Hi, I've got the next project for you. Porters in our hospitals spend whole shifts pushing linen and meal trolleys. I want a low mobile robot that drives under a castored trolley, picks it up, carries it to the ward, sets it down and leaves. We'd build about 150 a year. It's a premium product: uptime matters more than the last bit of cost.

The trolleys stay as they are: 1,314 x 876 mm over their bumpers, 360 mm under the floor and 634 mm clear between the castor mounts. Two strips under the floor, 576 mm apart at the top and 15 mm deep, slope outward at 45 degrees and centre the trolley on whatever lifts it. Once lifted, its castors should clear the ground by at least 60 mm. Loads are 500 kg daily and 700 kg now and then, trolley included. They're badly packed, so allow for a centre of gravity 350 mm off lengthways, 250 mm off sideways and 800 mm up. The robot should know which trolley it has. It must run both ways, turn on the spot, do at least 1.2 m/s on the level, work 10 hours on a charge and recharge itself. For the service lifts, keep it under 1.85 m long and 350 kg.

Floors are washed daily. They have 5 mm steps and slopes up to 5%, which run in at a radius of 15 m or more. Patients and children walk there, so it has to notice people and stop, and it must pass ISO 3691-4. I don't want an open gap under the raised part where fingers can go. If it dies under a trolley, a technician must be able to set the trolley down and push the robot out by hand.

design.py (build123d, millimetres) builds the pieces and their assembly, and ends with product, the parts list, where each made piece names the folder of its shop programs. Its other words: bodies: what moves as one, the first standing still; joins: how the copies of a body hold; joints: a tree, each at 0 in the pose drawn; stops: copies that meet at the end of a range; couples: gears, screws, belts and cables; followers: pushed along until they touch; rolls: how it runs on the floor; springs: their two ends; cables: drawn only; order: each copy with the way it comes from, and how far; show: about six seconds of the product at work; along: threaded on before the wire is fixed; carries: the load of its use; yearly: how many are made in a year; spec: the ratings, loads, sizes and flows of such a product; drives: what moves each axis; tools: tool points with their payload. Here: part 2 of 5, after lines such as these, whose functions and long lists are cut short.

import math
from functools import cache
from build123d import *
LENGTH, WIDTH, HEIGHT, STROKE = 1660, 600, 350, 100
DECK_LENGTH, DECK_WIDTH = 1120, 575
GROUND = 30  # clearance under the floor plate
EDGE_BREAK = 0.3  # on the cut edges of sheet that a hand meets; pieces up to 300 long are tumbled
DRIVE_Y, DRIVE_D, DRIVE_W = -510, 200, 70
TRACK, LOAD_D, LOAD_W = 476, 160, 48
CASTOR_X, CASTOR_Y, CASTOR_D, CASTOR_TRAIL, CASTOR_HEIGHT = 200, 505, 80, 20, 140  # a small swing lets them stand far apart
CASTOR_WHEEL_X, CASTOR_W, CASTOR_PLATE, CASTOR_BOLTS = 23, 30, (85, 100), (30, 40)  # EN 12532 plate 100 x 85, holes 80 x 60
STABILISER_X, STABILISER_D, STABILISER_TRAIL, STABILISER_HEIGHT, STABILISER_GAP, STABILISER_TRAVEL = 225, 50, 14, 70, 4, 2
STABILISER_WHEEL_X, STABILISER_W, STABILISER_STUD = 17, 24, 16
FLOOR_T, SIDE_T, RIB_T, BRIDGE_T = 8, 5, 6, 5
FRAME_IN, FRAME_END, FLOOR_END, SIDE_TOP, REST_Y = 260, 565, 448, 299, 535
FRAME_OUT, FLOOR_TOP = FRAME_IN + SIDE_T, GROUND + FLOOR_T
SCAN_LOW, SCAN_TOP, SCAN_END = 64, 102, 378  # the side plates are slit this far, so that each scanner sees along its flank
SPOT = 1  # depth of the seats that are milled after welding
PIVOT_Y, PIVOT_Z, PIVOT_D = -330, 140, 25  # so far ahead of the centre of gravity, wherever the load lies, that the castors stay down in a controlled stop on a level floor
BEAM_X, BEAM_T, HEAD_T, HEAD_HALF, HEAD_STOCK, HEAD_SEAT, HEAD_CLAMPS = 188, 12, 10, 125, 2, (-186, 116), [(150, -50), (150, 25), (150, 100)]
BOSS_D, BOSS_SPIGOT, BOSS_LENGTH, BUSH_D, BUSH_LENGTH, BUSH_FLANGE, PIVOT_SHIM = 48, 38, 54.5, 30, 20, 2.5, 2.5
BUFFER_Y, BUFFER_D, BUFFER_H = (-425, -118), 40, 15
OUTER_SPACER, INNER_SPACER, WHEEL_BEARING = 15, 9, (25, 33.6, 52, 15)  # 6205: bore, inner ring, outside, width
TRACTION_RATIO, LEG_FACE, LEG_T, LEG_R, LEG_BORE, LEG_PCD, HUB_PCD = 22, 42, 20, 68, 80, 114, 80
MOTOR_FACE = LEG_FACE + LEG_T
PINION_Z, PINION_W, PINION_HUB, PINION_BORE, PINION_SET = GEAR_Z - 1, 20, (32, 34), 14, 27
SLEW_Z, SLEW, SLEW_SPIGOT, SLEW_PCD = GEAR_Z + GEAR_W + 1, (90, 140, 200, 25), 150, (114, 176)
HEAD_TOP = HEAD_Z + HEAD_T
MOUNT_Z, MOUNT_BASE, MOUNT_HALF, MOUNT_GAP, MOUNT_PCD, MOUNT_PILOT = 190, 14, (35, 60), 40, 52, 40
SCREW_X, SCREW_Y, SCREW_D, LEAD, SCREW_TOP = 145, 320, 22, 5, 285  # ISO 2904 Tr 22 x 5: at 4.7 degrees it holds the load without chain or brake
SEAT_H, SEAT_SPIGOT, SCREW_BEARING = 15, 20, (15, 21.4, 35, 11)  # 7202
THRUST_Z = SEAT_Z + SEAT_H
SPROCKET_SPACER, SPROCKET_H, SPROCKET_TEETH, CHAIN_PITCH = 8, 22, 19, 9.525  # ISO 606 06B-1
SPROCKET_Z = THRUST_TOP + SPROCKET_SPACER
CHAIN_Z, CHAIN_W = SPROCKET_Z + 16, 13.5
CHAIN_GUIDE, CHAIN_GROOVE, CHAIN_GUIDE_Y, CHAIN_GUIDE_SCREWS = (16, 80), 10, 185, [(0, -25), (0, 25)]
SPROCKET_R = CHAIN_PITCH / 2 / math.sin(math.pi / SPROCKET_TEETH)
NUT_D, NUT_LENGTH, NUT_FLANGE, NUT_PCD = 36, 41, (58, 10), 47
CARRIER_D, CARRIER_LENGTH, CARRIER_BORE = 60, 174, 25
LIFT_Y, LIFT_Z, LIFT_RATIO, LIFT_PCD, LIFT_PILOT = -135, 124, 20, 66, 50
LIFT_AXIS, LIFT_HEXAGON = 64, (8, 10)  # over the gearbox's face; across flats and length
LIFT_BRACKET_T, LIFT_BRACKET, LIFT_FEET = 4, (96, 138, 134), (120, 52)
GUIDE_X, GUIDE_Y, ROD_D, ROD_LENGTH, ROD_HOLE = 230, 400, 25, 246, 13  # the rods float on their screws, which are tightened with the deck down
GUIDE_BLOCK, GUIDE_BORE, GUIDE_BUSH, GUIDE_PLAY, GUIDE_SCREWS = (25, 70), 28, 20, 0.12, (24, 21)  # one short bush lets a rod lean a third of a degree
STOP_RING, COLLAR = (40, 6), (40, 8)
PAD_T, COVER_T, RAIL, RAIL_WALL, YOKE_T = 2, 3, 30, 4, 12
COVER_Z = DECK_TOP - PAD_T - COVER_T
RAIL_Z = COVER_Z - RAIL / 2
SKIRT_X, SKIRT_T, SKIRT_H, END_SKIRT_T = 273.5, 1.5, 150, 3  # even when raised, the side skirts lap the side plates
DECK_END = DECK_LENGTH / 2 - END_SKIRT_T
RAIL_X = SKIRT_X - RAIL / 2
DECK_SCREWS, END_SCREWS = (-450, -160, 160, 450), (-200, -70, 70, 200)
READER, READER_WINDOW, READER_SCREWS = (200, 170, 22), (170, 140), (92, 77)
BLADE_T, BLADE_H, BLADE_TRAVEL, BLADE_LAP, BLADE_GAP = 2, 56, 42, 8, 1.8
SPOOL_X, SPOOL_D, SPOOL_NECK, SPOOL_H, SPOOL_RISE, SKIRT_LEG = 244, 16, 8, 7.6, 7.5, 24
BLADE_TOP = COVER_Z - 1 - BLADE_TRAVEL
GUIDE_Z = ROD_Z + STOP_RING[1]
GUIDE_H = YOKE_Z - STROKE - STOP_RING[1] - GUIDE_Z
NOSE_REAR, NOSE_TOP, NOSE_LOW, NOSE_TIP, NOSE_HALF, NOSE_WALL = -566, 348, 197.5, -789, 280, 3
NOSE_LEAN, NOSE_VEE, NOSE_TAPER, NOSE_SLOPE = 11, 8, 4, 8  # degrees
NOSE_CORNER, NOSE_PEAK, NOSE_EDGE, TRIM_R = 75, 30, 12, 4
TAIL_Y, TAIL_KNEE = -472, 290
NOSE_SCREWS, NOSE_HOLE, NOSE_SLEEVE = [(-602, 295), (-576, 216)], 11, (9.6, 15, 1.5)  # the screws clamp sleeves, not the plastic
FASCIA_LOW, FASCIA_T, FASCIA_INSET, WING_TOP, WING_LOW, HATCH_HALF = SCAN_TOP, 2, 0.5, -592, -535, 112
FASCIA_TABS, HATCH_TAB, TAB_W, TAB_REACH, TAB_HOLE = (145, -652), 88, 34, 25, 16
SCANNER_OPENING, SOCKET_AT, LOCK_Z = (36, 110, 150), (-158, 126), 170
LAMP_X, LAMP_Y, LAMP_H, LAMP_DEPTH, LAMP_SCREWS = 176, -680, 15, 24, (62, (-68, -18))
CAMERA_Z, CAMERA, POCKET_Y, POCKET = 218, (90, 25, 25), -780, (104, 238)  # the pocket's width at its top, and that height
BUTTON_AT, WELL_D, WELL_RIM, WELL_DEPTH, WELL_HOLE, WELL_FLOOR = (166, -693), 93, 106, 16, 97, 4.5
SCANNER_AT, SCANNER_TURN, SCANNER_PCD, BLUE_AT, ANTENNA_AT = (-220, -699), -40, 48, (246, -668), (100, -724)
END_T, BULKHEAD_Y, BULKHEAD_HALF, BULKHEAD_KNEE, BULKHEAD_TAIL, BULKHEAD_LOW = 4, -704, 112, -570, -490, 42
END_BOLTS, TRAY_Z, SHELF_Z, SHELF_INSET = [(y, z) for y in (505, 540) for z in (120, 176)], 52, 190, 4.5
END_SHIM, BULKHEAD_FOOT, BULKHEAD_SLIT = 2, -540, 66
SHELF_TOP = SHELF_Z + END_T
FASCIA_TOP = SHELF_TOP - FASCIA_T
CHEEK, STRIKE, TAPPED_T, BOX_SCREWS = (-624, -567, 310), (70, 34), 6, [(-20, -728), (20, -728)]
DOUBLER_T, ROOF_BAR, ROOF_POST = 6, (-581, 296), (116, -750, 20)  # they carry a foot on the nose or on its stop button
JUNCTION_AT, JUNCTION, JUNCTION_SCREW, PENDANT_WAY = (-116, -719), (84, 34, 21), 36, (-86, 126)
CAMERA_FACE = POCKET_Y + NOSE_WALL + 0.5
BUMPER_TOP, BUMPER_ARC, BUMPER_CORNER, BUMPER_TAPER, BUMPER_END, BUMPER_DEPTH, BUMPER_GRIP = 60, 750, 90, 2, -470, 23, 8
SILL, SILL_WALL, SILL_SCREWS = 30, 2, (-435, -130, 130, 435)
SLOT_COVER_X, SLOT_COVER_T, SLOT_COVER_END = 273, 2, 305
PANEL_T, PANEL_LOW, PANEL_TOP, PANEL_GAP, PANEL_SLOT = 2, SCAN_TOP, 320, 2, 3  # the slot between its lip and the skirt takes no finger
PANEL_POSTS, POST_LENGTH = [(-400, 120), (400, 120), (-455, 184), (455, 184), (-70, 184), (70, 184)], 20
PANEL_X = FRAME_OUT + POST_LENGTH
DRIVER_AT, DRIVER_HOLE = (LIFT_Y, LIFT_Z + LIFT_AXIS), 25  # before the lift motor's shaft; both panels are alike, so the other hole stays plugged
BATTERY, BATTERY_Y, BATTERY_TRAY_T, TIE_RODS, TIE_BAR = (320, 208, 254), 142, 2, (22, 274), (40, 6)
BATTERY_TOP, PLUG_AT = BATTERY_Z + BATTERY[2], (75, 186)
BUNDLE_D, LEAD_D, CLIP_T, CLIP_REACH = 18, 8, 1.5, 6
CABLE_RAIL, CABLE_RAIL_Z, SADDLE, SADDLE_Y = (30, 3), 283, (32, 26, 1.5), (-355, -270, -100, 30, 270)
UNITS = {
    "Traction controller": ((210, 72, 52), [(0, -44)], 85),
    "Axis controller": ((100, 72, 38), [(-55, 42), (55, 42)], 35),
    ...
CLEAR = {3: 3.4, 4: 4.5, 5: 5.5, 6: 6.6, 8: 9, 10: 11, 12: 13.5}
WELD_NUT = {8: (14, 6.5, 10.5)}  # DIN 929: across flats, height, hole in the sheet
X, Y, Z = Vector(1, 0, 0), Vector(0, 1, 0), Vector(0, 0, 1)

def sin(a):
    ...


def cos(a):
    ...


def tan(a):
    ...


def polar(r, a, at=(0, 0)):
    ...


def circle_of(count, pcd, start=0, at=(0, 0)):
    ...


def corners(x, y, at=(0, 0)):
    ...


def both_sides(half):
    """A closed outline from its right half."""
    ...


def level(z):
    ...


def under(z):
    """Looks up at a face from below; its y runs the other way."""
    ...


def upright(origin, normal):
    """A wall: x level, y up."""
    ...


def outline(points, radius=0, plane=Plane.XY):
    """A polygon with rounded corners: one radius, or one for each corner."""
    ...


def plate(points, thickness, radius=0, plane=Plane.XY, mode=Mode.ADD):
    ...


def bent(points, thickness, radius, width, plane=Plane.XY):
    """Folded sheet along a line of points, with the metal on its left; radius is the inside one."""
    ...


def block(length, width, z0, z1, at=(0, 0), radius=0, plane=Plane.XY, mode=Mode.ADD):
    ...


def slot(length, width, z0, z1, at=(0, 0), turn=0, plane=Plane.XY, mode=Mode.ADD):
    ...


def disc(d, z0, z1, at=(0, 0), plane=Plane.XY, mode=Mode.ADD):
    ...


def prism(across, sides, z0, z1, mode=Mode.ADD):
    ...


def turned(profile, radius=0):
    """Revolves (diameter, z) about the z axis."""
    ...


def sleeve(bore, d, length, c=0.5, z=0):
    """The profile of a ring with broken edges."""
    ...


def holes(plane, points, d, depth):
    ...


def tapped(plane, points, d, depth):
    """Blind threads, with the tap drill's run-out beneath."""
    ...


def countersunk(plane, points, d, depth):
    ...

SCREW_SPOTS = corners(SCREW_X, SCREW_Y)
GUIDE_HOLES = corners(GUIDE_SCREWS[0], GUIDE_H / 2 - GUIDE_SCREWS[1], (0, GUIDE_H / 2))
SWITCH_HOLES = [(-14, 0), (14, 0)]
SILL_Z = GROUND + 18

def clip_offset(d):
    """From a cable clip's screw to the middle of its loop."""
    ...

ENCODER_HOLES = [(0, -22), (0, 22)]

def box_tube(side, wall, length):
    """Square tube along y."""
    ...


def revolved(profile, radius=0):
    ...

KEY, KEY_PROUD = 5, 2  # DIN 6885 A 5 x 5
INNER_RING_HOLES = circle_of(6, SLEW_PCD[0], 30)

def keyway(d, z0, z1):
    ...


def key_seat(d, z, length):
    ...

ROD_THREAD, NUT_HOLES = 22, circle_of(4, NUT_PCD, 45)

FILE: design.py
@cache
def make_stop_ring():
    with BuildPart() as p:
        disc(STOP_RING[0], 0, STOP_RING[1])
        holes(level(STOP_RING[1]), [(0, 0)], ROD_D + 0.6, STOP_RING[1])
    return p.part


CABLE_RAIL_HOLES = [(i * GUIDE_SCREWS[0], CABLE_RAIL_Z - GUIDE_Z) for i in (-1, 1)]


@cache
def make_guide_block():
    back, (front, width) = FRAME_IN - GUIDE_X, GUIDE_BLOCK
    with BuildPart() as p:
        block(back + front, width, 0, GUIDE_H, ((back - front) / 2, 0))
        holes(level(GUIDE_H), [(0, 0)], GUIDE_BORE, GUIDE_H)
        chamfer(p.edges().filter_by(GeomType.CIRCLE), 0.5)
        tapped(Plane.YZ.offset(back), GUIDE_HOLES, 8, 18)
        tapped(upright((-front, 0, 0), -X), CABLE_RAIL_HOLES, 5, 12)
    return p.part


CHAIN_BED = CHAIN_Z - CHAIN_W / 2 - 0.25 - FLOOR_TOP
CHAIN_GUIDE_H, CHAIN_GUIDE_SEAT = CHAIN_BED + 13, 43


@cache
def make_chain_guide():
    """Carries a long span of the chain at the sprockets' level."""
    with BuildPart() as p:
        block(*CHAIN_GUIDE, 0, CHAIN_GUIDE_H)
        block(CHAIN_GROOVE, CHAIN_GUIDE[1], CHAIN_BED, CHAIN_GUIDE_H, mode=Mode.SUBTRACT)
        holes(level(CHAIN_BED), CHAIN_GUIDE_SCREWS, CLEAR[4], CHAIN_BED)
        holes(level(CHAIN_BED), CHAIN_GUIDE_SCREWS, 8, CHAIN_BED - CHAIN_GUIDE_SEAT)
    return p.part


@cache
def make_lift_bracket():
    """Its slots tension the chain."""
    t, (leg, foot, width), height = LIFT_BRACKET_T, LIFT_BRACKET, LIFT_Z - FLOOR_TOP - LIFT_BRACKET_T
    with BuildPart() as p:
        bent([(-foot, 0), (t - leg, 0), (t - leg, height), (leg - t, height), (leg - t, 0), (foot, 0)], t, 5, width, Plane.XZ.offset(-width / 2))
        holes(level(height + t), [(0, 0)], LIFT_PILOT + 0.4, t)
        holes(level(height + t), circle_of(4, LIFT_PCD, 45), CLEAR[6], t)
        slot(21, CLEAR[8], 0, t, corners(*LIFT_FEET), 90, mode=Mode.SUBTRACT)
    return p.part


CARRIER_SEATS, ROD_SEATS = [(i * SCREW_X, 0) for i in (-1, 1)], [(i * GUIDE_X, SCREW_Y - GUIDE_Y) for i in (-1, 1)]


@cache
def make_deck_yoke():
    """Carries two nut carriers and two guide rods; its origin lies between the carriers."""
    x, reach = SKIRT_X - 5, SCREW_Y - GUIDE_Y
    with BuildPart() as p:
        plate(both_sides([(180, reach + 8), (205, reach - 30), (x, reach - 30), (x, 33)]), YOKE_T, 8)
        holes(level(SPOT), CARRIER_SEATS, CARRIER_D + 2, SPOT)
        holes(level(SPOT), ROD_SEATS, ROD_D + 5, SPOT)
        holes(level(YOKE_T), [(x + u, v) for x, _ in CARRIER_SEATS for u, v in NUT_HOLES], CLEAR[6], YOKE_T)
        holes(level(YOKE_T), ROD_SEATS, ROD_HOLE, YOKE_T)
    return p.part


CROSS_LENGTH = 2 * (SKIRT_X - RAIL)


@cache
def make_deck_rail():
    with BuildPart() as p:
        box_tube(RAIL, RAIL_WALL, 2 * DECK_END)
        holes(level(RAIL / 2), [(0, y) for y in DECK_SCREWS], 4, RAIL_WALL)
        holes(Plane.YZ.offset(RAIL / 2), [(y, 0) for y in DECK_SCREWS], 4, RAIL_WALL)
    return p.part


@cache
def make_cross_rail():
    with BuildPart() as p:
        box_tube(RAIL, RAIL_WALL, CROSS_LENGTH)
        holes(level(RAIL_WALL - RAIL / 2), [(0, 0)], 3.5, RAIL_WALL)  # vent
    return p.part


@cache
def make_end_rail():
    with BuildPart() as p:
        box_tube(RAIL, RAIL_WALL, CROSS_LENGTH)
        holes(Plane.YZ.offset(RAIL / 2), [(y, 0) for y in END_SCREWS], 4, RAIL_WALL)
    return p.part


COVER_HOLES = [(i * RAIL_X, y) for i in (-1, 1) for y in DECK_SCREWS]


@cache
def make_deck_cover():
    with BuildPart() as p:
        x, y = DECK_WIDTH / 2, DECK_LENGTH / 2
        plate(both_sides([(SKIRT_X + 1, -y), (x, 30 - y), (x, y - 30), (SKIRT_X + 1, y)]), COVER_T, [2, 30, 30, 2] * 2)  # its corners pass the noses without an overhang
        block(READER_WINDOW[0] + 1, READER_WINDOW[1] + 1, 0, COVER_T, radius=6.5, mode=Mode.SUBTRACT)
        countersunk(level(COVER_T), COVER_HOLES + corners(*READER_SCREWS), 4, COVER_T)
    return p.part


@cache
def make_grip_pad():
    end = DECK_LENGTH / 2 - 20
    with BuildPart() as p:
        half = [(22, end), (-85, end), (-75, end - 60), (-40, end - 120)]
        plate([*half, *((x, -y) for x, y in reversed(half))], PAD_T, [6, 6, 60, 100, 100, 60, 6, 6])
        holes(level(PAD_T), [(0, y) for y in DECK_SCREWS], 11, PAD_T)
    return p.part


@cache
def make_reader_window():
    with BuildPart() as p:
        block(*READER_WINDOW, 0, COVER_T, radius=6)
    return p.part


@cache
def make_side_skirt():
    with BuildPart() as p:
        block(DECK_LENGTH - 4, SKIRT_H, 0, SKIRT_T, (0, (RAIL - SKIRT_H) / 2 - 0.5), 2)
        holes(level(SKIRT_T), [(y, 0) for y in DECK_SCREWS], CLEAR[4], SKIRT_T)
    return p.part


SPOOL_SPOTS = [(i * SPOOL_X, BLADE_TOP - BLADE_H + SPOOL_RISE - RAIL_Z) for i in (-1, 1)]
BLADE_IN, SPOOL_FLANGE = END_SKIRT_T + BLADE_GAP, END_SKIRT_T + BLADE_GAP + 0.3
SPOOL_PROFILE = [(CLEAR[4], 0), (SPOOL_NECK - 0.6, 0), (SPOOL_NECK, 0.3), (SPOOL_NECK, SPOOL_FLANGE), (SPOOL_D, SPOOL_FLANGE), (SPOOL_D, SPOOL_H), (CLEAR[4], SPOOL_H)]


@cache
def make_end_skirt():
    """A strip across the deck's end, with a slotted leg behind each end of the blade."""
    x, low, foot, length = SKIRT_X - 1, BLADE_TOP - BLADE_LAP, BLADE_TOP - BLADE_H - 6, BLADE_TRAVEL + 1 + SPOOL_NECK
    inner, outer = SPOOL_X - SKIRT_LEG / 2, SPOOL_X + SKIRT_LEG / 2
    half = [(inner, low), (inner, foot), (outer, foot), (outer, low), (x, low), (x, COVER_Z - 0.5)]
    with BuildPart() as p:
        plate(both_sides([(u, z - RAIL_Z) for u, z in half]), END_SKIRT_T, 2)
        slot(length, SPOOL_NECK + 0.5, 0, END_SKIRT_T, [(u, z + (length - SPOOL_NECK) / 2) for u, z in SPOOL_SPOTS], 90, mode=Mode.SUBTRACT)
        countersunk(level(END_SKIRT_T), [(u, 0) for u in END_SCREWS], 4, END_SKIRT_T)
    return p.part


@cache
def make_drop_blade():
    with BuildPart() as p:
        block(2 * SKIRT_X - 2, BLADE_H, 0, BLADE_T, (0, BLADE_TOP - BLADE_H / 2 - RAIL_Z), 2)
        holes(level(BLADE_T), SPOOL_SPOTS, 4, BLADE_T)  # for flush studs
    return p.part


@cache
def make_blade_spool():
    return revolved(SPOOL_PROFILE)


# ---------------------------------------------------------------- nose, end frame and side covers
# These pieces share the robot's origin, as they lie at the drive end.

def flank(y, inset=0):
    """Half the nose's width at y."""
    return NOSE_HALF + (y - NOSE_REAR) * tan(NOSE_TAPER) - inset / cos(NOSE_TAPER)


def brow(x, inset=0, z=NOSE_LOW):
    """The y of the nose's front at x and z."""
    return NOSE_TIP - (z - NOSE_LOW) * tan(NOSE_LEAN) + abs(x) * tan(NOSE_VEE) + inset / cos(NOSE_VEE)


def corner(inset=0, z=NOSE_LOW):
    """Where front and flank would meet."""
    x = flank(brow(0, inset, z), inset) / (1 - tan(NOSE_VEE) * tan(NOSE_TAPER))
    return x, brow(x, inset, z)


def nose_plan(inset, rear, z=NOSE_LOW, plane=None):
    r = NOSE_CORNER - inset
    return outline(both_sides([(0, brow(0, inset, z)), corner(inset, z), (flank(rear, inset), rear)]), [NOSE_PEAK - inset, r, 0, 0, r], plane or level(z))


def front_wall(x, inset):
    return upright((x, brow(x, inset), 0), (math.copysign(sin(NOSE_VEE), x), -cos(NOSE_VEE), 0))


def flank_wall(y, inset, side=1):
    return upright((side * flank(y, inset), y, 0), (side * cos(NOSE_TAPER), -sin(NOSE_TAPER), 0))


def tab_hole(wall):
    return tuple(wall.origin - wall.z_dir * TAB_HOLE)[:2]


NOSE_ROOF = Plane((0, NOSE_REAR, NOSE_TOP), x_dir=X, z_dir=(0, -sin(NOSE_SLOPE), cos(NOSE_SLOPE)))
WELL_TOP = Plane((*BUTTON_AT, NOSE_TOP + (BUTTON_AT[1] - NOSE_REAR) * tan(NOSE_SLOPE)), x_dir=X, z_dir=NOSE_ROOF.z_dir)
CORNER_CENTRE = corner(NOSE_CORNER)
LAMP_TOP = SHELF_TOP + LAMP_H + 0.5
NOSE_SIDE = [(LAMP_Y + 0.5, LAMP_TOP), (LAMP_Y + 0.5, NOSE_LOW), (WING_TOP, NOSE_LOW), (WING_LOW + 2, FASCIA_LOW), (TAIL_Y, FASCIA_LOW), (NOSE_REAR, TAIL_KNEE)]
NOSE_SIDE_RADII = [TRIM_R, 0, 12, 0, 0, 30]
FASCIA_WALLS = [front_wall(FASCIA_TABS[0], FASCIA_INSET), flank_wall(FASCIA_TABS[1], FASCIA_INSET)]
FASCIA_HOLES = [(i * x, y) for i in (-1, 1) for x, y in map(tab_hole, FASCIA_WALLS)]
LAMP_HOLES = [polar(LAMP_SCREWS[0], a, CORNER_CENTRE) for a in LAMP_SCREWS[1]]
SCANNER_HOLES = circle_of(3, SCANNER_PCD, 90)
SCANNER_SPOTS = circle_of(3, SCANNER_PCD, 90 + SCANNER_TURN, SCANNER_AT)
SOUNDER_AT = (-SCANNER_AT[0], SCANNER_AT[1])
SOUNDER_SPOTS = circle_of(3, SCANNER_PCD, 90 - SCANNER_TURN, SOUNDER_AT)
JUNCTION_HOLES = [(JUNCTION_AT[0] + i * JUNCTION_SCREW, JUNCTION_AT[1]) for i in (-1, 1)]
BULKHEAD_X = FRAME_OUT + END_SHIM + END_T
BULKHEAD_HALF_LINE = [(BULKHEAD_HALF, BULKHEAD_Y), (BULKHEAD_X, BULKHEAD_KNEE), (BULKHEAD_X, BULKHEAD_TAIL)]


def nose_body(inset, rear=-440, low=60):
    """The solid under the nose's outside (inset 0) or its inside (inset NOSE_WALL)."""
    flare, (width, top) = 0.7, POCKET
    with BuildPart(mode=Mode.PRIVATE) as p:
        loft([nose_plan(inset, rear, z) for z in (low, NOSE_TOP + 40)], ruled=True)
        split(bisect_by=NOSE_ROOF.offset(-inset), keep=Keep.BOTTOM)
        roof = p.faces().filter_by(GeomType.PLANE).sort_by(Axis.Z)[-1]
        fillet([e for e in roof.edges() if e.center().Y < rear - 1], NOSE_EDGE - inset)
        # the camera's pocket flares toward the front
        grow = inset * (math.hypot(1, flare) - flare)
        loft([outline(both_sides([(width / 2 + 24 + g, 120), (width / 2 + g, top + g)]), [0, 10 + g, 10 + g, 0], Plane.XZ.offset(out - POCKET_Y - inset))
              for out in (0, 36) for g in [grow + flare * out]], ruled=True, mode=Mode.SUBTRACT)
        rim = p.edges().filter_by(lambda e: NOSE_LOW < e.center().Z and all(abs(v.X) < width and v.Z < top + 24 and abs(v.Y - brow(v.X, inset, v.Z)) < 0.5 for v in e.vertices()))
        fillet(rim, 5 - inset)
    return p.part


@cache
def make_nose_cover():
    with BuildPart() as p:
        add(nose_body(0))
        add(nose_body(NOSE_WALL, -430, 50), mode=Mode.SUBTRACT)
        far = -LENGTH / 2
        plate([(far, NOSE_LOW), *NOSE_SIDE[2:], (NOSE_REAR, HEIGHT + 10), (far, HEIGHT + 10)], WIDTH, [0, *NOSE_SIDE_RADII[2:], 0, 0], Plane.YZ.offset(-WIDTH / 2), Mode.INTERSECT)
        with BuildPart(mode=Mode.SUBTRACT):  # notches for the corner lamps
            block(200, 40, -LAMP_Y - 0.5, -far, [(i * (LAMP_X + 99.5), LAMP_TOP - 20) for i in (-1, 1)], TRIM_R, Plane.XZ)
            block(200, 40, -WIDTH / 2, WIDTH / 2, (LAMP_Y - 99.5, LAMP_TOP - 20), TRIM_R, Plane.YZ, Mode.INTERSECT)
        slot(CAMERA[0] + 2, CAMERA[1] + 2, -POCKET_Y - 10, -far, (0, CAMERA_Z), plane=Plane.XZ, mode=Mode.SUBTRACT)
        holes(level(HEIGHT), [BUTTON_AT], WELL_HOLE, 40)
        holes(Plane.YZ.offset(WIDTH / 2), NOSE_SCREWS, NOSE_HOLE, WIDTH)
    return p.part


def tab(wall, pierced=True):
    """A lug folded inward from a fascia's top edge; it lies on the shelf."""
    side = Plane(wall.origin, x_dir=wall.z_dir, z_dir=wall.z_dir.cross(Z))
    bent([(0, FASCIA_TOP - 5), (0, SHELF_TOP + FASCIA_T), (-TAB_REACH, SHELF_TOP + FASCIA_T)], FASCIA_T, FASCIA_T, TAB_W, side.offset(-TAB_W / 2))
    top = Plane(wall.origin + Z * SHELF_TOP, x_dir=wall.x_dir, z_dir=Z)
    if pierced:
        holes(level(SHELF_TOP + FASCIA_T), [tab_hole(wall)], 5, FASCIA_T)
    else:  # pointed, to find its way under the nose
        for i in (-1, 1):
            plate([(i * 4, TAB_REACH), (i * TAB_W / 2, TAB_REACH - 12), (i * TAB_W / 2, TAB_REACH)], FASCIA_T, plane=top, mode=Mode.SUBTRACT)


@cache
def make_lamp_fascia():
    x, wall = HATCH_HALF + 1, flank_wall(WING_TOP, FASCIA_INSET)
    run = (WING_LOW - WING_TOP) / cos(NOSE_TAPER)
    with BuildPart() as p:
        bent([(x, brow(x, FASCIA_INSET)), corner(FASCIA_INSET), (flank(WING_LOW + 5, FASCIA_INSET), WING_LOW + 5)], FASCIA_T,
             NOSE_CORNER - FASCIA_INSET - FASCIA_T, FASCIA_TOP - FASCIA_LOW, level(FASCIA_LOW))
        plate([(-20, FASCIA_TOP), (0, FASCIA_TOP), (run, FASCIA_LOW), (run + 20, FASCIA_LOW), (run + 20, SHELF_TOP + 5), (-20, SHELF_TOP + 5)], 10, [0, 12, 0, 0, 0, 0],
              wall.offset(-5), Mode.SUBTRACT)
        for wall in FASCIA_WALLS:
            tab(wall)
    return p.part


@cache
def make_scanner_fascia():
    (span, low, top), (x, y) = SCANNER_OPENING, CORNER_CENTRE
    with BuildPart() as p:
        add(mirror(make_lamp_fascia(), Plane.YZ, mode=Mode.PRIVATE))
        plate([(-x, y), *(polar(100, 223 + i * span / 2, (-x, y)) for i in (-1, 1))], top - low, plane=level(low), mode=Mode.SUBTRACT)  # shows the scanner's display
        holes(front_wall(SOCKET_AT[0], FASCIA_INSET), [(0, SOCKET_AT[1])], 22.3, FASCIA_T)
    return p.part


def vee(half, inset):
    return [(x, brow(x, inset)) for x in (-half, 0, half)]


@cache
def make_service_hatch():
    with BuildPart() as p:
        bent(vee(HATCH_HALF, FASCIA_INSET), FASCIA_T, 10, FASCIA_TOP - FASCIA_LOW, level(FASCIA_LOW))
        for i in (-1, 1):
            tab(front_wall(i * HATCH_TAB, FASCIA_INSET), pierced=False)
        holes(Plane.XZ.offset(-NOSE_TIP), [(0, LOCK_Z)], 7, 10)
    return p.part


@cache
def make_lock_strike():
    with BuildPart() as p:
        bent(vee(STRIKE[0] / 2, FASCIA_INSET + FASCIA_T), TAPPED_T, TAPPED_T, STRIKE[1], level(SHELF_Z - STRIKE[1]))
        holes(Plane.XZ.offset(-NOSE_TIP), [(0, LOCK_Z)], 6, 15)
    return p.part


@cache
def make_end_bulkhead(broken=True):
    """Its cut edges are broken on the flat blank, before it is folded."""
    with BuildPart() as p:
        line = [*((-x, y) for x, y in reversed(BULKHEAD_HALF_LINE)), *BULKHEAD_HALF_LINE]
        bent(line, END_T, 6, SHELF_Z - BULKHEAD_LOW, level(BULKHEAD_LOW))
        block(WIDTH, 100, BULKHEAD_LOW, SCAN_TOP, (0, BULKHEAD_FOOT + 50), mode=Mode.SUBTRACT)  # the castors swing here
        knee = Vector(-BULKHEAD_X, BULKHEAD_KNEE)
        slant = Plane(knee, x_dir=Vector(-BULKHEAD_HALF, BULKHEAD_Y) - knee, z_dir=Z)
        block(2 * BULKHEAD_SLIT, 2 * BULKHEAD_SLIT, SCAN_LOW, SCAN_TOP, plane=slant, mode=Mode.SUBTRACT)  # the scanner looks along the flank
        if broken:
            folds = p.faces().filter_by(GeomType.CYLINDER).edges().filter_by(Axis.Z)
            chamfer([e for e in p.edges() if e not in folds and abs(e.length - END_T) > 0.01], EDGE_BREAK)
        holes(Plane.YZ.offset(BULKHEAD_X), [(-y, z) for y, z in END_BOLTS], CLEAR[8], 2 * BULKHEAD_X)
        holes(Plane.XZ.offset(-BULKHEAD_Y), [PENDANT_WAY], 20, END_T)
    return p.part


END_SHIM_AT = tuple(sum(v) / 4 for v in zip(*END_BOLTS))


@cache
def make_end_shim():
    """Cut 1, 2 and 3 thick and chosen to suit the two weldments."""
    with BuildPart() as p:
        block(60, 80, 0, END_SHIM, radius=3)
        holes(level(END_SHIM), [(y - END_SHIM_AT[0], z - END_SHIM_AT[1]) for y, z in END_BOLTS], CLEAR[8], END_SHIM)
    return p.part


@cache
def make_nose_shelf():
    rear = -FRAME_END - 2
    with BuildPart() as p:
        extrude(nose_plan(SHELF_INSET, rear, plane=level(SHELF_Z)), END_T, dir=Z)
        plate(both_sides([(BULKHEAD_HALF - 4, BULKHEAD_Y + 10), (BULKHEAD_X - 16, rear - 2), (BULKHEAD_X - 16, rear + 5)]), END_T, [10, 0, 0, 0, 0, 10], level(SHELF_Z), Mode.SUBTRACT)
        top, twice = level(SHELF_TOP), lambda points: [(i * x, y) for i in (-1, 1) for x, y in points]
        holes(top, FASCIA_HOLES + JUNCTION_HOLES, 4, END_T)
        holes(top, twice(LAMP_HOLES), 3, END_T)
        holes(top, SCANNER_SPOTS + SOUNDER_SPOTS + BOX_SCREWS, CLEAR[5], END_T)
        holes(top, twice([SCANNER_AT, (52, BOX_SCREWS[0][1])]), 20, END_T)  # cable ways
        holes(top, [ANTENNA_AT], 8, END_T)
    return p.part


def bumper_plan(inset, rear, z):
    with BuildSketch(level(z), mode=Mode.PRIVATE) as s:
        with Locations((0, BUMPER_ARC - LENGTH / 2)):
            Circle(BUMPER_ARC - inset)
        Polygon(*both_sides([(WIDTH / 2 - inset + (y - BUMPER_END) * tan(BUMPER_TAPER), y) for y in (-LENGTH, rear)]), align=None, mode=Mode.INTERSECT)
        fillet([v for v in s.vertices() if v.Y < rear - 100 and abs(v.X) > 100], BUMPER_CORNER - inset)
    return s.sketch


@cache
def make_bumper_tray():
    with BuildPart() as p:
        extrude(bumper_plan(BUMPER_DEPTH - BUMPER_GRIP, BULKHEAD_TAIL, TRAY_Z), END_T, dir=Z)
        plate(both_sides([*BULKHEAD_HALF_LINE[:2], (BULKHEAD_X, BULKHEAD_TAIL + 5)]), END_T, [10, 10, 0, 0, 10, 10], level(TRAY_Z), Mode.SUBTRACT)
        holes(level(TRAY_Z + END_T), [BLUE_AT], 12, END_T)
    return p.part


def cheek_place(side):
    """On the nose's inside, with x toward the deck."""
    wall = flank_wall(CHEEK[0], NOSE_WALL, side)
    return Plane(wall.origin - wall.z_dir * (TAPPED_T if side > 0 else 0), x_dir=wall.x_dir * side, z_dir=wall.z_dir * side).location


CHEEK_HOLES = [((y - CHEEK[0]) / cos(NOSE_TAPER), z) for y, z in NOSE_SCREWS]


@cache
def make_nose_cheek():
    run = CHEEK[1] - CHEEK[0]
    with BuildPart() as p:
        plate([(0, SHELF_TOP), (run, SHELF_TOP), (run, CHEEK[2]), (0, CHEEK[2])], TAPPED_T, [0, 0, 8, 8])
        holes(level(TAPPED_T), CHEEK_HOLES, 6, TAPPED_T)
    return p.part


def ceiling(y):
    """The height of what carries the roof's doubler at y."""
    return NOSE_TOP + (y - NOSE_REAR) * tan(NOSE_SLOPE) - (NOSE_WALL + DOUBLER_T) / cos(NOSE_SLOPE) - 0.2

@cache
def make_roof_doubler():
    with BuildPart() as p:
        plate(both_sides([(0, -228), (249, -193), (263, -4)]), DOUBLER_T, [30, 60, 5, 5, 60])
        holes(level(DOUBLER_T), [tuple(NOSE_ROOF.to_local_coords(WELL_TOP.origin))[:2]], WELL_D + 2, DOUBLER_T)
    return p.part


@cache
def make_roof_bar():
    """Lies on both cheeks, under the roof's free edge. Drawn flat: y is its height."""
    y, low = ROOF_BAR
    x, top = flank(y, NOSE_WALL + 1), ceiling(y)
    with BuildPart() as p:
        plate(both_sides([(x - 35, low), (x - 15, CHEEK[2]), (x, CHEEK[2]), (x, top - 10), (x - 12, top)]), TAPPED_T, [10, 10, 0, 2, 2, 2, 2, 0, 10, 10])
    return p.part


@cache
def make_roof_post():
    """Drawn flat: x is the robot's y, and y its height."""
    _, y, width = ROOF_POST
    front, back = y - width / 2, y + width / 2
    with BuildPart() as p:
        plate([(front, SHELF_TOP), (back, SHELF_TOP), (back, ceiling(back)), (front, ceiling(front))], TAPPED_T, [0, 0, 2, 2])
    return p.part


@cache
def make_camera_bracket():
    back, t = CAMERA_FACE + CAMERA[2], 2
    with BuildPart() as p:
        bent([(back, CAMERA_Z + 12), (back, SHELF_TOP), (back + 36, SHELF_TOP)], t, t, 64, Plane.YZ.offset(-32))
        holes(Plane.XZ.offset(-back), [(-22.5, CAMERA_Z), (22.5, CAMERA_Z)], CLEAR[3], t)
        holes(level(SHELF_TOP + t), BOX_SCREWS, CLEAR[5], t)
    return p.part


@cache
def make_lamp_lens():
    """Flat, so that the same piece, turned over, serves the other corner."""
    with BuildPart() as p:
        extrude(nose_plan(-3, LAMP_Y, plane=level(SHELF_TOP)), LAMP_H, dir=Z)
        extrude(nose_plan(LAMP_DEPTH - 3, LAMP_Y + 5, plane=level(SHELF_TOP)), LAMP_H, dir=Z, mode=Mode.SUBTRACT)
        block(200, 400, SHELF_TOP, LAMP_TOP, (LAMP_X + 102, LAMP_Y - 202), mode=Mode.INTERSECT)
        fillet(p.edges().filter_by(Axis.Z).filter_by(lambda e: abs(abs(e.center().X) - LAMP_X - 2) < 0.01 or abs(e.center().Y - LAMP_Y + 2) < 0.01), 2)
        holes(level(SHELF_TOP + LAMP_H), LAMP_HOLES, CLEAR[3], LAMP_H)
    return p.part


@cache
def make_button_well():
    wall = 2.5
    with BuildPart() as p:
        turned([(22.5, -WELL_DEPTH), (22.5, -WELL_DEPTH - WELL_FLOOR), (WELL_D, -WELL_DEPTH - WELL_FLOOR), (WELL_D, 0), (WELL_RIM, 0), (WELL_RIM, 1.2), (WELL_RIM - 3, 2.2),
                (WELL_D - 2 * wall, 2.2), (WELL_D - 2 * wall, -WELL_DEPTH)], [0, 0, 6, 0, 0, 0, 0, 1.5, 3.5])
    return p.part


@cache
def make_side_panel():
    """Drawn flat: x is the robot's y, and y its height. Its ends follow the noses, and its top is folded in toward the skirt."""
    slope = (TAIL_Y - NOSE_REAR) / (TAIL_KNEE - FASCIA_LOW)
    end, fold, lip = -NOSE_REAR - PANEL_GAP, PANEL_TOP - PANEL_T, PANEL_X - SKIRT_X - SKIRT_T - PANEL_SLOT
    with BuildPart() as p:
        plate(both_sides([(end - slope * (TAIL_KNEE - PANEL_LOW), PANEL_LOW), (end, TAIL_KNEE), (end, fold - 8)]), PANEL_T, [15, 28, 0, 0, 28, 15])
        bent([(fold - 8, 0), (fold, 0), (fold, -lip)], PANEL_T, PANEL_T, 2 * end, Plane.YZ.offset(-end))
        holes(level(PANEL_T), PANEL_POSTS, CLEAR[6], PANEL_T)
        holes(level(PANEL_T), [DRIVER_AT], DRIVER_HOLE, PANEL_T)
    return p.part


SILL_LENGTH = -2 * BUMPER_END - 4


@cache
def make_sill():
    with BuildPart() as p:
        box_tube(SILL, SILL_WALL, SILL_LENGTH)
        chamfer(p.faces().filter_by(Axis.Y).edges(), EDGE_BREAK)
        spots = [(y, SILL_Z - GROUND - SILL / 2) for y in SILL_SCREWS]
        holes(Plane.YZ.offset(SILL / 2), spots, CLEAR[5], SILL)
        holes(Plane.YZ.offset(SILL / 2), spots, 12, SILL_WALL)  # the screws pass through to the inner wall
        chamfer(p.faces().sort_by(Axis.X)[-1].edges().filter_by(GeomType.CIRCLE), EDGE_BREAK)
    return p.part


@cache
def make_slot_cover():
    """Stands on the sill and closes the back of the scan slot, as far as the scanner's rays allow. Drawn flat: x is the robot's y, and y its height."""
    with BuildPart() as p:
        plate([(-SILL_LENGTH / 2, GROUND + SILL), (SLOT_COVER_END, GROUND + SILL), (SLOT_COVER_END, SCAN_TOP + 4), (-SILL_LENGTH / 2, SCAN_TOP + 4)], SLOT_COVER_T, [0, 0, 4, 4])
    return p.part


# ---------------------------------------------------------------- bought parts

HEADS = {  # diameter, height and key size
    "ISO4762": {3: (5.5, 3, 2.5), 4: (7, 4, 3), 5: (8.5, 5, 4), 6: (10, 6, 5), 8: (13, 8, 6), 10: (16, 10, 8)},
    "ISO7380": {3: (5.7, 1.65, 2), 4: (7.6, 2.2, 2.5), 5: (9.5, 2.75, 3), 6: (10.5, 3.3, 4), 8: (14, 4.4, 5), 10: (17.5, 5.5, 6)},
    "ISO10642": {4: (8.96, 0, 2.5), 8: (17.92, 0, 5), 10: (22.4, 0, 6)},
    "ISO4026": {4: (4, 0, 2)},
}


@cache
def make_screw(name):
    standard, size = name.split(" M")
    d, length = map(int, size.split("x"))
    across, height, key = HEADS[standard][d]
    head = {"ISO4762": [(d, 0), (across, 0), (across, 0.9 * height), (across - 0.2 * height, height)],
            "ISO7380": [(d, 0), (across, 0), (across, 0.15 * height), (0.86 * across, 0.55 * height), (0.5 * across, height)],
            "ISO10642": [(d, (d - across) / 2), (across, 0)], "ISO4026": [(d, 0)]}[standard]
    with BuildPart() as p:
        turned([(0, -length), (d - 1, -length), (d, 0.5 - length), *head, (0, height)])
        prism(key, 6, height - (0.55 * height or d / 2), height, Mode.SUBTRACT)
    return p.part


@cache
def make_ring(bore, d, length, c=0.3):
    return revolved(sleeve(bore, d, length, c))


@cache
def make_pin(d, length):
    c = d / 10
    return revolved([(0, 0), (d - 2 * c, 0), (d, c), (d, length - c), (d - 2 * c, length), (0, length)])


@cache
def make_flush_stud(d, length):
    return revolved([(0, 0), (d, 0), (d, length - 0.5), (d - 1, length), (0, length)])


@cache
def make_diamond_pin():
    """Its upper half is relieved along y, where its round partner lies."""
    with BuildPart() as p:
        turned([(0, 0), (4.82, 0), (6.02, 0.6), (6.02, 10), (5.99, 10), (5.99, 19.4), (4.79, 20), (0, 20)])  # shank p6, head g6
        for i in (-1, 1):
            plate([(-3, i * 0.8), (0, i * 2.2), (3, i * 0.8), (3, i * 4), (-3, i * 4)], 10, plane=level(10), mode=Mode.SUBTRACT)
    return p.part


@cache
def make_weld_nut(d):
    across, height, hole = WELD_NUT[d]
    with BuildPart() as p:
        prism(across, 6, 0, height)
        disc(hole - 0.2, -0.9, 0)
        holes(level(height), [(0, 0)], d, height + 1)
    return p.part


@cache
def make_nut(d, across, height, collar=0):
    with BuildPart() as p:
        prism(across, 6, 0, height)
        if collar:
            disc(0.92 * across, height, height + collar)
        holes(level(height + collar), [(0, 0)], d, height + collar)
    return p.part


@cache
def make_locknut(d, outside, height):
    """Slotted nut, DIN 981; it bears with its face z = 0."""
    with BuildPart() as p:
        turned([(d, 0), (0.83 * outside, 0), (outside, 1.5), (outside, height), (d, height)])
        block(4, 4, 0, height, circle_of(4, outside), mode=Mode.SUBTRACT)
    return p.part


@cache
def make_key(length):
    with BuildPart() as p:
        slot(length, KEY, KEY_PROUD - KEY, KEY_PROUD, turn=90, plane=Plane.YZ)
    return p.part


@cache
def make_pivot_bush():
    return revolved([(PIVOT_D + 0.03, 0), (BUSH_D - 1, 0), (BUSH_D + 0.03, 1), (BUSH_D + 0.03, BUSH_LENGTH), (40, BUSH_LENGTH), (40, BUSH_LENGTH + BUSH_FLANGE),
                     (PIVOT_D + 1, BUSH_LENGTH + BUSH_FLANGE), (PIVOT_D + 0.03, BUSH_LENGTH + BUSH_FLANGE - 0.5)])


@cache
def make_nose_sleeve():
    d, flange, t = NOSE_SLEEVE
    return revolved([(6.2, -NOSE_WALL), (d, -NOSE_WALL), (d, 0), (flange, 0), (flange, t - 0.5), (flange - 1, t), (6.2, t)])


@cache
def make_buffer():
    # Its steel end plates and stud are drawn as one with the pad
    return revolved([(0, -FLOOR_T), (8, -FLOOR_T), (8, 0), (BUFFER_D, 0), (BUFFER_D, BUFFER_H), (0, BUFFER_H)])


@cache
def make_tyre(bore, d, width):
    return revolved([(bore, -width / 2), (d, -width / 2), (d, width / 2), (bore, width / 2)], [0, 5, 5, 0])


LOAD_RIM, DRIVE_RIM, CASTOR_RIM = LOAD_D - 26, DRIVE_D - 30, CASTOR_D - 22
WHEEL_SHOULDER = BEAM_X + BEAM_T + OUTER_SPACER + WHEEL_BEARING[3] - TRACK / 2  # from the wheel's middle


@cache
def make_load_wheel_hub():
    w, seat, a, b = LOAD_W / 2, WHEEL_BEARING[2] - 0.025, WHEEL_SHOULDER, WHEEL_SHOULDER + INNER_SPACER
    return revolved([(seat + 1, -w), (LOAD_RIM, -w), (LOAD_RIM, w), (LOAD_RIM - 14, w), (LOAD_RIM - 20, -8), (76, -8), (70, w), (seat + 1, w), (seat, w - 0.5),
                     (seat, b - 0.3), (46, b - 0.3), (46, a), (seat, a), (seat, 0.5 - w)])


@cache
def make_inductive_sensor(d, length):
    """Its face is at z = 0."""
    return revolved([(0, 0), (d, 0), (d, length - 5), (d - 2, length - 5), (d - 2, length), (0, length)])


CASTOR_PLATE_T = 6


@cache
def make_castor_plate():
    with BuildPart() as p:
        block(*CASTOR_PLATE, -CASTOR_PLATE_T, 0, radius=12)
        disc(70, -20, -CASTOR_PLATE_T)
        holes(under(-20), [(0, 0)], 50.1, 14)
        holes(level(0), corners(*CASTOR_BOLTS), CLEAR[8], CASTOR_PLATE_T)
    return p.part


@cache
def make_castor_fork():
    axle = (CASTOR_TRAIL, CASTOR_D / 2 - CASTOR_HEIGHT)
    with BuildPart() as p:
        disc(50, -20.1, -6.1)
        disc(72, -31, -20.1)
        plate([(-30, -30), (34, -30), (axle[0] + 20, axle[1] - 20), (axle[0] - 20, axle[1] - 20)], 16, [0, 0, 16, 16], Plane.YZ.offset(-8))
        reach = CASTOR_WHEEL_X + CASTOR_W / 2 + 0.3
        disc(20, -reach, reach, axle, Plane.YZ)
        for i in (-1, 1):
            disc(26, i * reach, i * (reach + 3), axle, Plane.YZ)
    return p.part


@cache
def make_castor_hub():
    w = CASTOR_W / 2
    return revolved([(20.1, -w), (CASTOR_RIM, -w), (CASTOR_RIM, w), (20.1, w)])


@cache
def make_stabiliser_head():
    with BuildPart() as p:
        turned([(0, -4), (30.1, -4), (30.1, -10), (56, -10), (56, -3), (44, 0), (12, 0), (12, STABILISER_STUD - 1), (10, STABILISER_STUD), (0, STABILISER_STUD)])
    return p.part


@cache
def make_stabiliser_fork():
    axle = (STABILISER_TRAIL, STABILISER_D / 2 - STABILISER_HEIGHT)
    with BuildPart() as p:
        disc(30, -10.1, -4.1)
        disc(56, -16, -10.1)
        plate([(-20, -15), (26, -15), (axle[0] + 14, axle[1] - 12), (axle[0] - 13, axle[1] - 12)], 9, [0, 0, 10, 10], Plane.YZ.offset(-4.5))
        reach = STABILISER_WHEEL_X + STABILISER_W / 2 + 0.3
        disc(12, -reach, reach, axle, Plane.YZ)
        for i in (-1, 1):
            disc(20, i * reach, i * (reach + 2), axle, Plane.YZ)
    return p.part


WEB_FACE, WEB_T = -DRIVE_W / 2 + 4, 10
HUB_FACE = WEB_FACE + WEB_T


@cache
def make_drive_wheel_rim():
    w = DRIVE_W / 2
    with BuildPart() as p:
        turned([(40, WEB_FACE), (DRIVE_RIM - 26, WEB_FACE), (DRIVE_RIM - 18, -w), (DRIVE_RIM, -w), (DRIVE_RIM, w), (DRIVE_RIM - 18, w), (DRIVE_RIM - 26, HUB_FACE), (40, HUB_FACE)])
        holes(level(HUB_FACE), circle_of(6, HUB_PCD), CLEAR[8], WEB_T)
    return p.part


@cache
def make_traction_gearbox():
    with BuildPart() as p:
        turned([(50.1, -6), (118, -6), (130, 2), (130, LEG_FACE), (LEG_BORE - 0.03, LEG_FACE), (LEG_BORE - 0.03, LEG_FACE + 6), (LEG_BORE - 1, LEG_FACE + 7), (24.1, LEG_FACE + 7),
                (24.1, 18.2), (50.1, 18.2)])
        holes(level(LEG_FACE), circle_of(6, LEG_PCD), 6, 16)
    return p.part


@cache
def make_traction_output():
    with BuildPart() as p:
        turned([(0, WEB_FACE + 1), (39, WEB_FACE + 1), (39.96, WEB_FACE + 2), (39.96, HUB_FACE), (104, HUB_FACE), (104, -8), (50, -8), (50, 18), (0, 18)])
        holes(under(HUB_FACE), circle_of(6, HUB_PCD), 8, -8 - HUB_FACE)
    return p.part


def input_sleeve(d, z0, z1, shaft, floor):
    """A gearbox's first pinion, bored for the motor's keyed shaft."""
    with BuildPart() as p:
        turned([(0, z0), (d, z0), (d, z1), (shaft + 0.02, z1), (shaft + 0.02, floor), (0, floor)])
        block(shaft + 3.4, shaft // 3 + 0.02, floor, z1, mode=Mode.SUBTRACT)
    return p.part


@cache
def make_traction_input():
    return input_sleeve(24, 18.5, LEG_FACE + 10, 14, MOTOR_FACE - 32.1)


TRACTION_MOTOR = (100, 78, 56, 28, 12)  # diameter, length, rotor, brake, encoder
TERMINAL_BOX = (MOTOR_FACE + 30, 72)  # along the axle, and over it


def motor_rotor(shaft, start, end, d, z0, z1):
    with BuildPart() as p:
        turned([(0, start), (shaft, start), (shaft, z0), (d, z0), (d, z1), (shaft, z1), (shaft, end), (0, end)])
        block(shaft + 3, shaft // 3, start + 1, start + 15)  # its keys
    return p.part


def motor_room(shaft, d, z0, z1):
    disc(shaft + 0.1, z0 - 40, z1 + 40, mode=Mode.SUBTRACT)
    disc(d + 1, z0 - 1, z1 + 1, mode=Mode.SUBTRACT)


@cache
def make_traction_stator():
    d, length, rotor, *_ = TRACTION_MOTOR
    with BuildPart() as p:
        disc(LEG_BORE - 0.03, -5, 0)
        disc(130, 0, 9)
        disc(d, 9, length)
        block(36, 40, d / 2 - 6, TERMINAL_BOX[1], (0, MOTOR_FACE - TERMINAL_BOX[0]), 4, Plane((0, 0, 0), x_dir=X, z_dir=Y))
        motor_room(14, rotor, 12, length - 10)
        holes(level(9), circle_of(6, LEG_PCD), CLEAR[6], 9)
    return p.part


@cache
def make_traction_rotor():
    _, length, rotor, brake, encoder = TRACTION_MOTOR
    return motor_rotor(14, -32, length + brake + encoder - 4, rotor, 12, length - 10)


@cache
def make_brake(d, length, shaft):
    """Spring-applied: friction face, armature and magnet body."""
    return revolved([(shaft + 0.2, 0), (d, 0), (d, 4), (d - 8, 4), (d - 8, 9), (d, 9), (d, length - 2), (d - 4, length), (shaft + 0.2, length)])


@cache
def make_lift_brake():
    """Its hand release is a stirrup with a knob; it is drawn fixed"""
    r, middle = 36, 17
    with BuildPart() as p:
        add(make_brake(2 * r, LIFT_BRAKE, 10))
        bent([(-r - 1, -6), (-r - 1, r + 1), (r + 1, r + 1), (r + 1, -6)], 2, r, 10, level(middle - 5))
        for i in (-1, 1):
            disc(6, i * (r - 1), i * (r + 4), (0, middle), Plane.YZ)
        disc(6, -r - 24, -r - 2, (0, middle), Plane.XZ)
        disc(12, -r - 38, -r - 24, (0, middle), Plane.XZ)
    return p.part


@cache
def make_motor_encoder(d, length, shaft):
    return revolved([(shaft + 0.2, 0), (d, 0), (d, length - 1.5), (d - 3, length), (0, length), (0, length - 3), (shaft + 0.2, length - 3)])


# Planetary gearmotors, from the mounting face inward (the lift's from its output shaft): size, gearbox, motor, rotor, pilot, bolt circle, thread, shaft, its length, key's middle, key
STEER_MOTOR = (62, 68, 74, 34, MOUNT_PILOT, MOUNT_PCD, 5, PINION_BORE, PINION_Z + PINION_HUB[1] - MOUNT_Z, PINION_Z + PINION_HUB[1] / 2 - MOUNT_Z, 30)
LIFT_MOTOR = (80, 54, 82, 44, LIFT_PILOT, LIFT_PCD, 6, SCREW_BEARING[0], LIFT_Z - SPROCKET_Z - 0.5, LIFT_Z - SPROCKET_Z - SPROCKET_H / 2, 18)
LIFT_BRAKE, LIFT_ENCODER, SERVO_FLANGE, INPUT_D, INPUT_TIP = 26, 14, 7, 18, -13


def motor_holes(sizes):
    return circle_of(4, {62: 70, 80: 90}[sizes[0]], 45)


@cache
def make_planetary_housing(sizes):
    d, length, _, _, pilot, pcd, thread, *_ = sizes
    with BuildPart() as p:
        block(d, d, length - 14, length, radius=d / 6)
        holes(level(length), [(0, 0)], pilot, 14)
        turned([(26.1, -3), (pilot - 1, -3), (pilot - 0.03, -2.5), (pilot - 0.03, 0), (d, 0), (d, 20), (d - 3, 20), (d - 3, length - 3),
                (18.1, length - 3), (18.1, length - 24), (26.1, length - 24)])
        holes(under(0), circle_of(4, pcd, 45), thread, 14)
        holes(level(length), motor_holes(sizes), 5, 12)
    return p.part


LIFT_INPUT = upright((0, 0, LIFT_AXIS), X)


@cache
def make_angle_housing():
    """A planetary stage under a bevel stage; the motor's flange looks along x."""
    d, length, _, _, pilot, pcd, thread, *_ = LIFT_MOTOR
    with BuildPart() as p:
        turned([(0, -3), (pilot - 1, -3), (pilot - 0.03, -2.5), (pilot - 0.03, 0), (d, 0), (d, LIFT_AXIS - d / 2 - 4), (d - 6, LIFT_AXIS - d / 2 - 4), (d - 6, LIFT_AXIS), (0, LIFT_AXIS)])
        block(d, d, -d / 2, length, radius=d / 6, plane=LIFT_INPUT)
        holes(under(-3), [(0, 0)], 26.1, LIFT_AXIS + 3)
        holes(under(0), circle_of(4, pcd, 45), thread, 14)
        flange = LIFT_INPUT.offset(length)
        holes(flange, [(0, 0)], pilot, 3)
        holes(flange, [(0, 0)], INPUT_D + 0.1, length - INPUT_TIP + 0.3)
        holes(flange, motor_holes(LIFT_MOTOR), 5, 12)
    return p.part


@cache
def make_planetary_input(sizes, tip):
    length = sizes[1]
    return input_sleeve(INPUT_D, tip, length - 4, 10, length - 20)


@cache
def make_planetary_output(sizes, top, end_screw=False):
    *_, shaft, out, key_at, key = sizes
    with BuildPart() as p:
        turned([(0, -out), (shaft - 1, -out), (shaft, 0.5 - out), (shaft, -4), (26, -4), (26, top), (0, top)])
        key_seat(shaft, -key_at, key)
        if end_screw:  # DIN 332 DS M5
            tapped(under(-out), [(0, 0)], 5, 14)
    return p.part


@cache
def make_servo_stator(sizes):
    d, start, length, rotor, pilot, *_ = sizes
    with BuildPart() as p:
        block(d, d, start, start + length, radius=d / 6)
        block(16, 16, start + SERVO_FLANGE, start + length, [(x + math.copysign(3, x), y + math.copysign(3, y)) for x, y in motor_holes(sizes)], 5, mode=Mode.SUBTRACT)
        holes(level(start + SERVO_FLANGE), motor_holes(sizes), CLEAR[5], SERVO_FLANGE)
        disc(pilot - 0.03, start - 2.5, start)
        block(30, 16, start + length - 34, start + length - 6, (0, d / 2 + 6), 3)  # plugs
        motor_room(10, rotor, start + 10, start + length - 12)
    return p.part


@cache
def make_servo_rotor(sizes, tail):
    _, start, length, rotor, *_ = sizes
    return motor_rotor(10, start - 19.5, start + length + tail, rotor, start + 10, start + length - 12)


@cache
def make_lift_rotor():
    """Its shaft runs on through brake and encoder, and ends in a hexagon."""
    tail, (across, length) = LIFT_BRAKE + LIFT_ENCODER + 1, LIFT_HEXAGON
    end = LIFT_MOTOR[1] + LIFT_MOTOR[2] + tail
    with BuildPart() as p:
        add(make_servo_rotor(LIFT_MOTOR, tail))
        prism(across, 6, end, end + length - 1)
    return p.part


@cache
def make_slewing_inner_ring():
    bore, race, _, height = SLEW
    with BuildPart() as p:
        turned([(bore + 1, 0), (race - 10, 0), (race - 10, 1), (race, 1), (race, 7), (race - 11, 12.5), (race, 18), (race, height - 1), (bore, height - 1), (bore, 0.5)])
        holes(level(height), INNER_RING_HOLES, CLEAR[8], height)
        holes(level(height), INNER_RING_HOLES, 14, 10)
    return p.part


@cache
def make_slewing_outer_ring():
    _, race, d, height = SLEW
    with BuildPart() as p:
        turned([(race + 0.2, 1), (d, 1), (d, height), (SLEW_SPIGOT - 0.04, height), (SLEW_SPIGOT - 0.04, height + 2.5), (SLEW_SPIGOT - 1, height + 3), (race + 0.2, height + 3),
                (race + 0.2, 17.95), (race - 10.7, 12.5), (race + 0.2, 7.05)])
        holes(level(height), circle_of(6, SLEW_PCD[1]), 10, height)
    return p.part


@cache
def make_steering_encoder():
    with BuildPart() as p:
        disc(25, PINION_Z + PINION_HUB[1] + 6 - HEAD_TOP, 0)
        slot(56, 36, 0, 4, turn=90)
        disc(33, 4, 24)
        holes(level(4), ENCODER_HOLES, CLEAR[4], 4)
    return p.part


@cache
def make_lead_screw():
    """Thread drawn plain; the journal is machined to order."""
    journal, end, shoulder = SCREW_BEARING[0], THRUST_Z - 10, SPROCKET_Z + SPROCKET_H
    with BuildPart() as p:
        turned([(0, end), (journal - 1.5, end), (journal, end + 0.75), (journal, shoulder), (SCREW_D, shoulder), (SCREW_D, SCREW_TOP - 1), (SCREW_D - 2, SCREW_TOP), (0, SCREW_TOP)])
        key_seat(journal, SPROCKET_Z + SPROCKET_H / 2, LIFT_MOTOR[-1])
    return p.part


@cache
def make_lead_nut():
    d, t = NUT_FLANGE
    with BuildPart() as p:
        turned([(SCREW_D + 0.1, -t), (d, -t), (d, 0), (NUT_D - 0.03, 0), (NUT_D - 0.03, NUT_LENGTH - 1), (NUT_D - 2, NUT_LENGTH), (SCREW_D + 0.1, NUT_LENGTH)])
        holes(level(0), NUT_HOLES, CLEAR[6], t)
    return p.part


ROLLER_D, TOOTH_W, SPROCKET_HUB, END_WASHER = 6.35, 5.3, 40, (5.5, 22, 3)


@cache
def make_sprocket():
    middle = CHAIN_Z - SPROCKET_Z
    with BuildPart() as p:
        disc(2 * SPROCKET_R + 5, middle - TOOTH_W / 2, middle + TOOTH_W / 2)
        for a in (360 * k / SPROCKET_TEETH for k in range(SPROCKET_TEETH)):
            slot(ROLLER_D + 8, ROLLER_D + 0.1, 0, SPROCKET_H, polar(SPROCKET_R + 3.95, a), a, mode=Mode.SUBTRACT)
        disc(SPROCKET_HUB, 0, SPROCKET_H)
        holes(level(SPROCKET_H), [(0, 0)], SCREW_BEARING[0] + 0.02, SPROCKET_H)
        keyway(SCREW_BEARING[0], 0, SPROCKET_H)
    return p.part


# The chain runs anticlockwise round the screws (1) and the other way round the motor's sprocket (-1)
CHAIN_LOOP = [(SCREW_SPOTS[0], 1), ((0, LIFT_Y), -1), (SCREW_SPOTS[1], 1), (SCREW_SPOTS[3], 1), (SCREW_SPOTS[2], 1)]


def chain_wraps():
    """For each sprocket: its centre, its hand, and the angles at which the chain meets and leaves it."""
    ways = []
    for (a, i), (b, j) in zip(CHAIN_LOOP, CHAIN_LOOP[1:] + CHAIN_LOOP[:1]):
        ways.append(math.degrees(math.atan2(b[1] - a[1], b[0] - a[0]) + math.asin((i - j) * SPROCKET_R / math.dist(a, b))))
    return [(c, i, come - 90 * i, come - 90 * i + i * (i * (go - come) % 360)) for (c, i), come, go in zip(CHAIN_LOOP, ways[-1:] + ways, ways)]


@cache
def chain_rollers():
    """The rollers' centres, and for each sprocket the angle of a tooth gap."""
    wraps, step, rollers, gaps = chain_wraps(), 360 / SPROCKET_TEETH, [], []
    for (c, i, a, b), (c2, _, a2, _) in zip(wraps, wraps[1:] + wraps[:1]):
        gaps.append(a)
        rollers += [polar(SPROCKET_R, a + i * step * k, c) for k in range(int(abs(b - a) / step) + 1)]
        start, end = Vector(polar(SPROCKET_R, b, c)), Vector(polar(SPROCKET_R, a2, c2))
        way, free = (end - start).normalized(), (end - start).length - 4 * CHAIN_PITCH
        count = round(free / CHAIN_PITCH)
        rollers += [tuple(start + way * (2 * CHAIN_PITCH + free * k / count))[:2] for k in range(count + 1)]
    return rollers, gaps


@cache
def make_chain():
    """Its link plates and pin heads are drawn as two bands"""
    wraps, half, gap = chain_wraps(), 4.1, 2.9
    plates = CHAIN_W / 2 - gap
    with BuildSketch(mode=Mode.PRIVATE) as band:
        for side, mode in ((1, Mode.ADD), (-1, Mode.SUBTRACT)):
            with BuildLine():
                arcs = [[polar(SPROCKET_R + side * i * half, t, c) for t in (a, (a + b) / 2, b)] for c, i, a, b in wraps]
                for arc, following in zip(arcs, arcs[1:] + arcs[:1]):
                    ThreePointArc(*arc)
                    Line(arc[-1], following[0])
            make_face(mode=mode)
    with BuildPart() as p:
        disc(ROLLER_D, -gap, gap, chain_rollers()[0])
        for z in (gap, -gap - plates):
            extrude(Pos(0, 0, z) * band.sketch, plates, dir=Z)
    return p.part


@cache
def make_flat_switch():
    with BuildPart() as p:
        block(38, 14, 0, 7, radius=2)
        holes(level(7), SWITCH_HOLES, CLEAR[3], 7)
    return p.part


@cache
def make_battery():
    length, width, height = BATTERY
    with BuildPart() as p:
        block(length, width, 0, height, radius=8)
        block(70, 46, height - 14, height, [(i * (length / 2 - 60), 0) for i in (-1, 1)], 8, mode=Mode.SUBTRACT)  # grips
        block(78, 46, -width / 2 - 4, -width / 2, PLUG_AT, 3, Plane.XZ)  # socket
        block(56, 24, -width / 2 - 4, 8 - width / 2, PLUG_AT, 4, Plane.XZ, Mode.SUBTRACT)
    return p.part


@cache
def make_battery_plug():
    with BuildPart() as p:
        block(70, 38, 0, 20, radius=4)
        block(56.04, 24.04, -11, 0, radius=4)
    return p.part


def cased(name, height=None, radius=4):
    """A unit's case, with two M4 threads in its base."""
    (length, width, top), _, pitch = UNITS[name]
    block(length, width, 0, height or top, radius=radius)
    holes(under(0), [(-pitch, 0), (pitch, 0)], 4, 9)
    return length, width, top


def controller(name):
    with BuildPart() as p:
        length, width, top = cased(name, UNITS[name][0][2] - 10)
        block(length - 12, 18, top - 10, top, [(0, -20), (0, 20)], 2)  # terminals and plugs
    return p.part


@cache
def make_traction_controller():
    return controller("Traction controller")


@cache
def make_axis_controller():
    return controller("Axis controller")


@cache
def make_contactor():
    with BuildPart() as p:
        _, width, top = cased("Contactor", 12)
        disc(width - 4, 12, top - 9)
        disc(13, top - 9, top, [(0, -16), (0, 16)])
    return p.part


@cache
def make_main_fuse():
    with BuildPart() as p:
        *_, top = cased("Main fuse", 18)
        block(40, 18, 18, 26, radius=2)
        disc(13, 18, top, [(-28, 0), (28, 0)])
    return p.part


@cache
def make_logic_fuse():
    with BuildPart() as p:
        *_, top = cased("Logic fuse", 16)
        block(20, 6, 16, top, radius=1)
        disc(9, 16, top, [(-18, 0), (18, 0)])
    return p.part


@cache
def make_cable_saddle():
    """An open loop on an adhesive pad; the cables go in through its slit and may slide and twist in it."""
    width, height, t = SADDLE
    with BuildPart() as p:
        block(width + 2 * t, height + 2 * t, -3, 3, (0, 2 * t + height / 2), 2 + t, Plane.XZ)
        block(width, height, -3, 3, (0, 2 * t + height / 2), 2, Plane.XZ, Mode.SUBTRACT)
        block(1, 6, height, 2 * height, mode=Mode.SUBTRACT)
        block(26, 20, 0, t, radius=2)
    return p.part


@cache
def make_cable_clip(d):
    """A cushioned P-clip; its screw is at the origin."""
    centre = (-clip_offset(d), d / 2 + CLIP_T)
    with BuildPart() as p:
        disc(d + 2 * CLIP_T, -6, 6, centre, Plane.XZ)
        block(clip_offset(d) + 6, 12, 0, CLIP_T, (3 - clip_offset(d) / 2, 0), 1)
        disc(d, -6, 6, centre, Plane.XZ, Mode.SUBTRACT)
        holes(level(CLIP_T), [(0, 0)], CLEAR[4], CLIP_T)
    return p.part
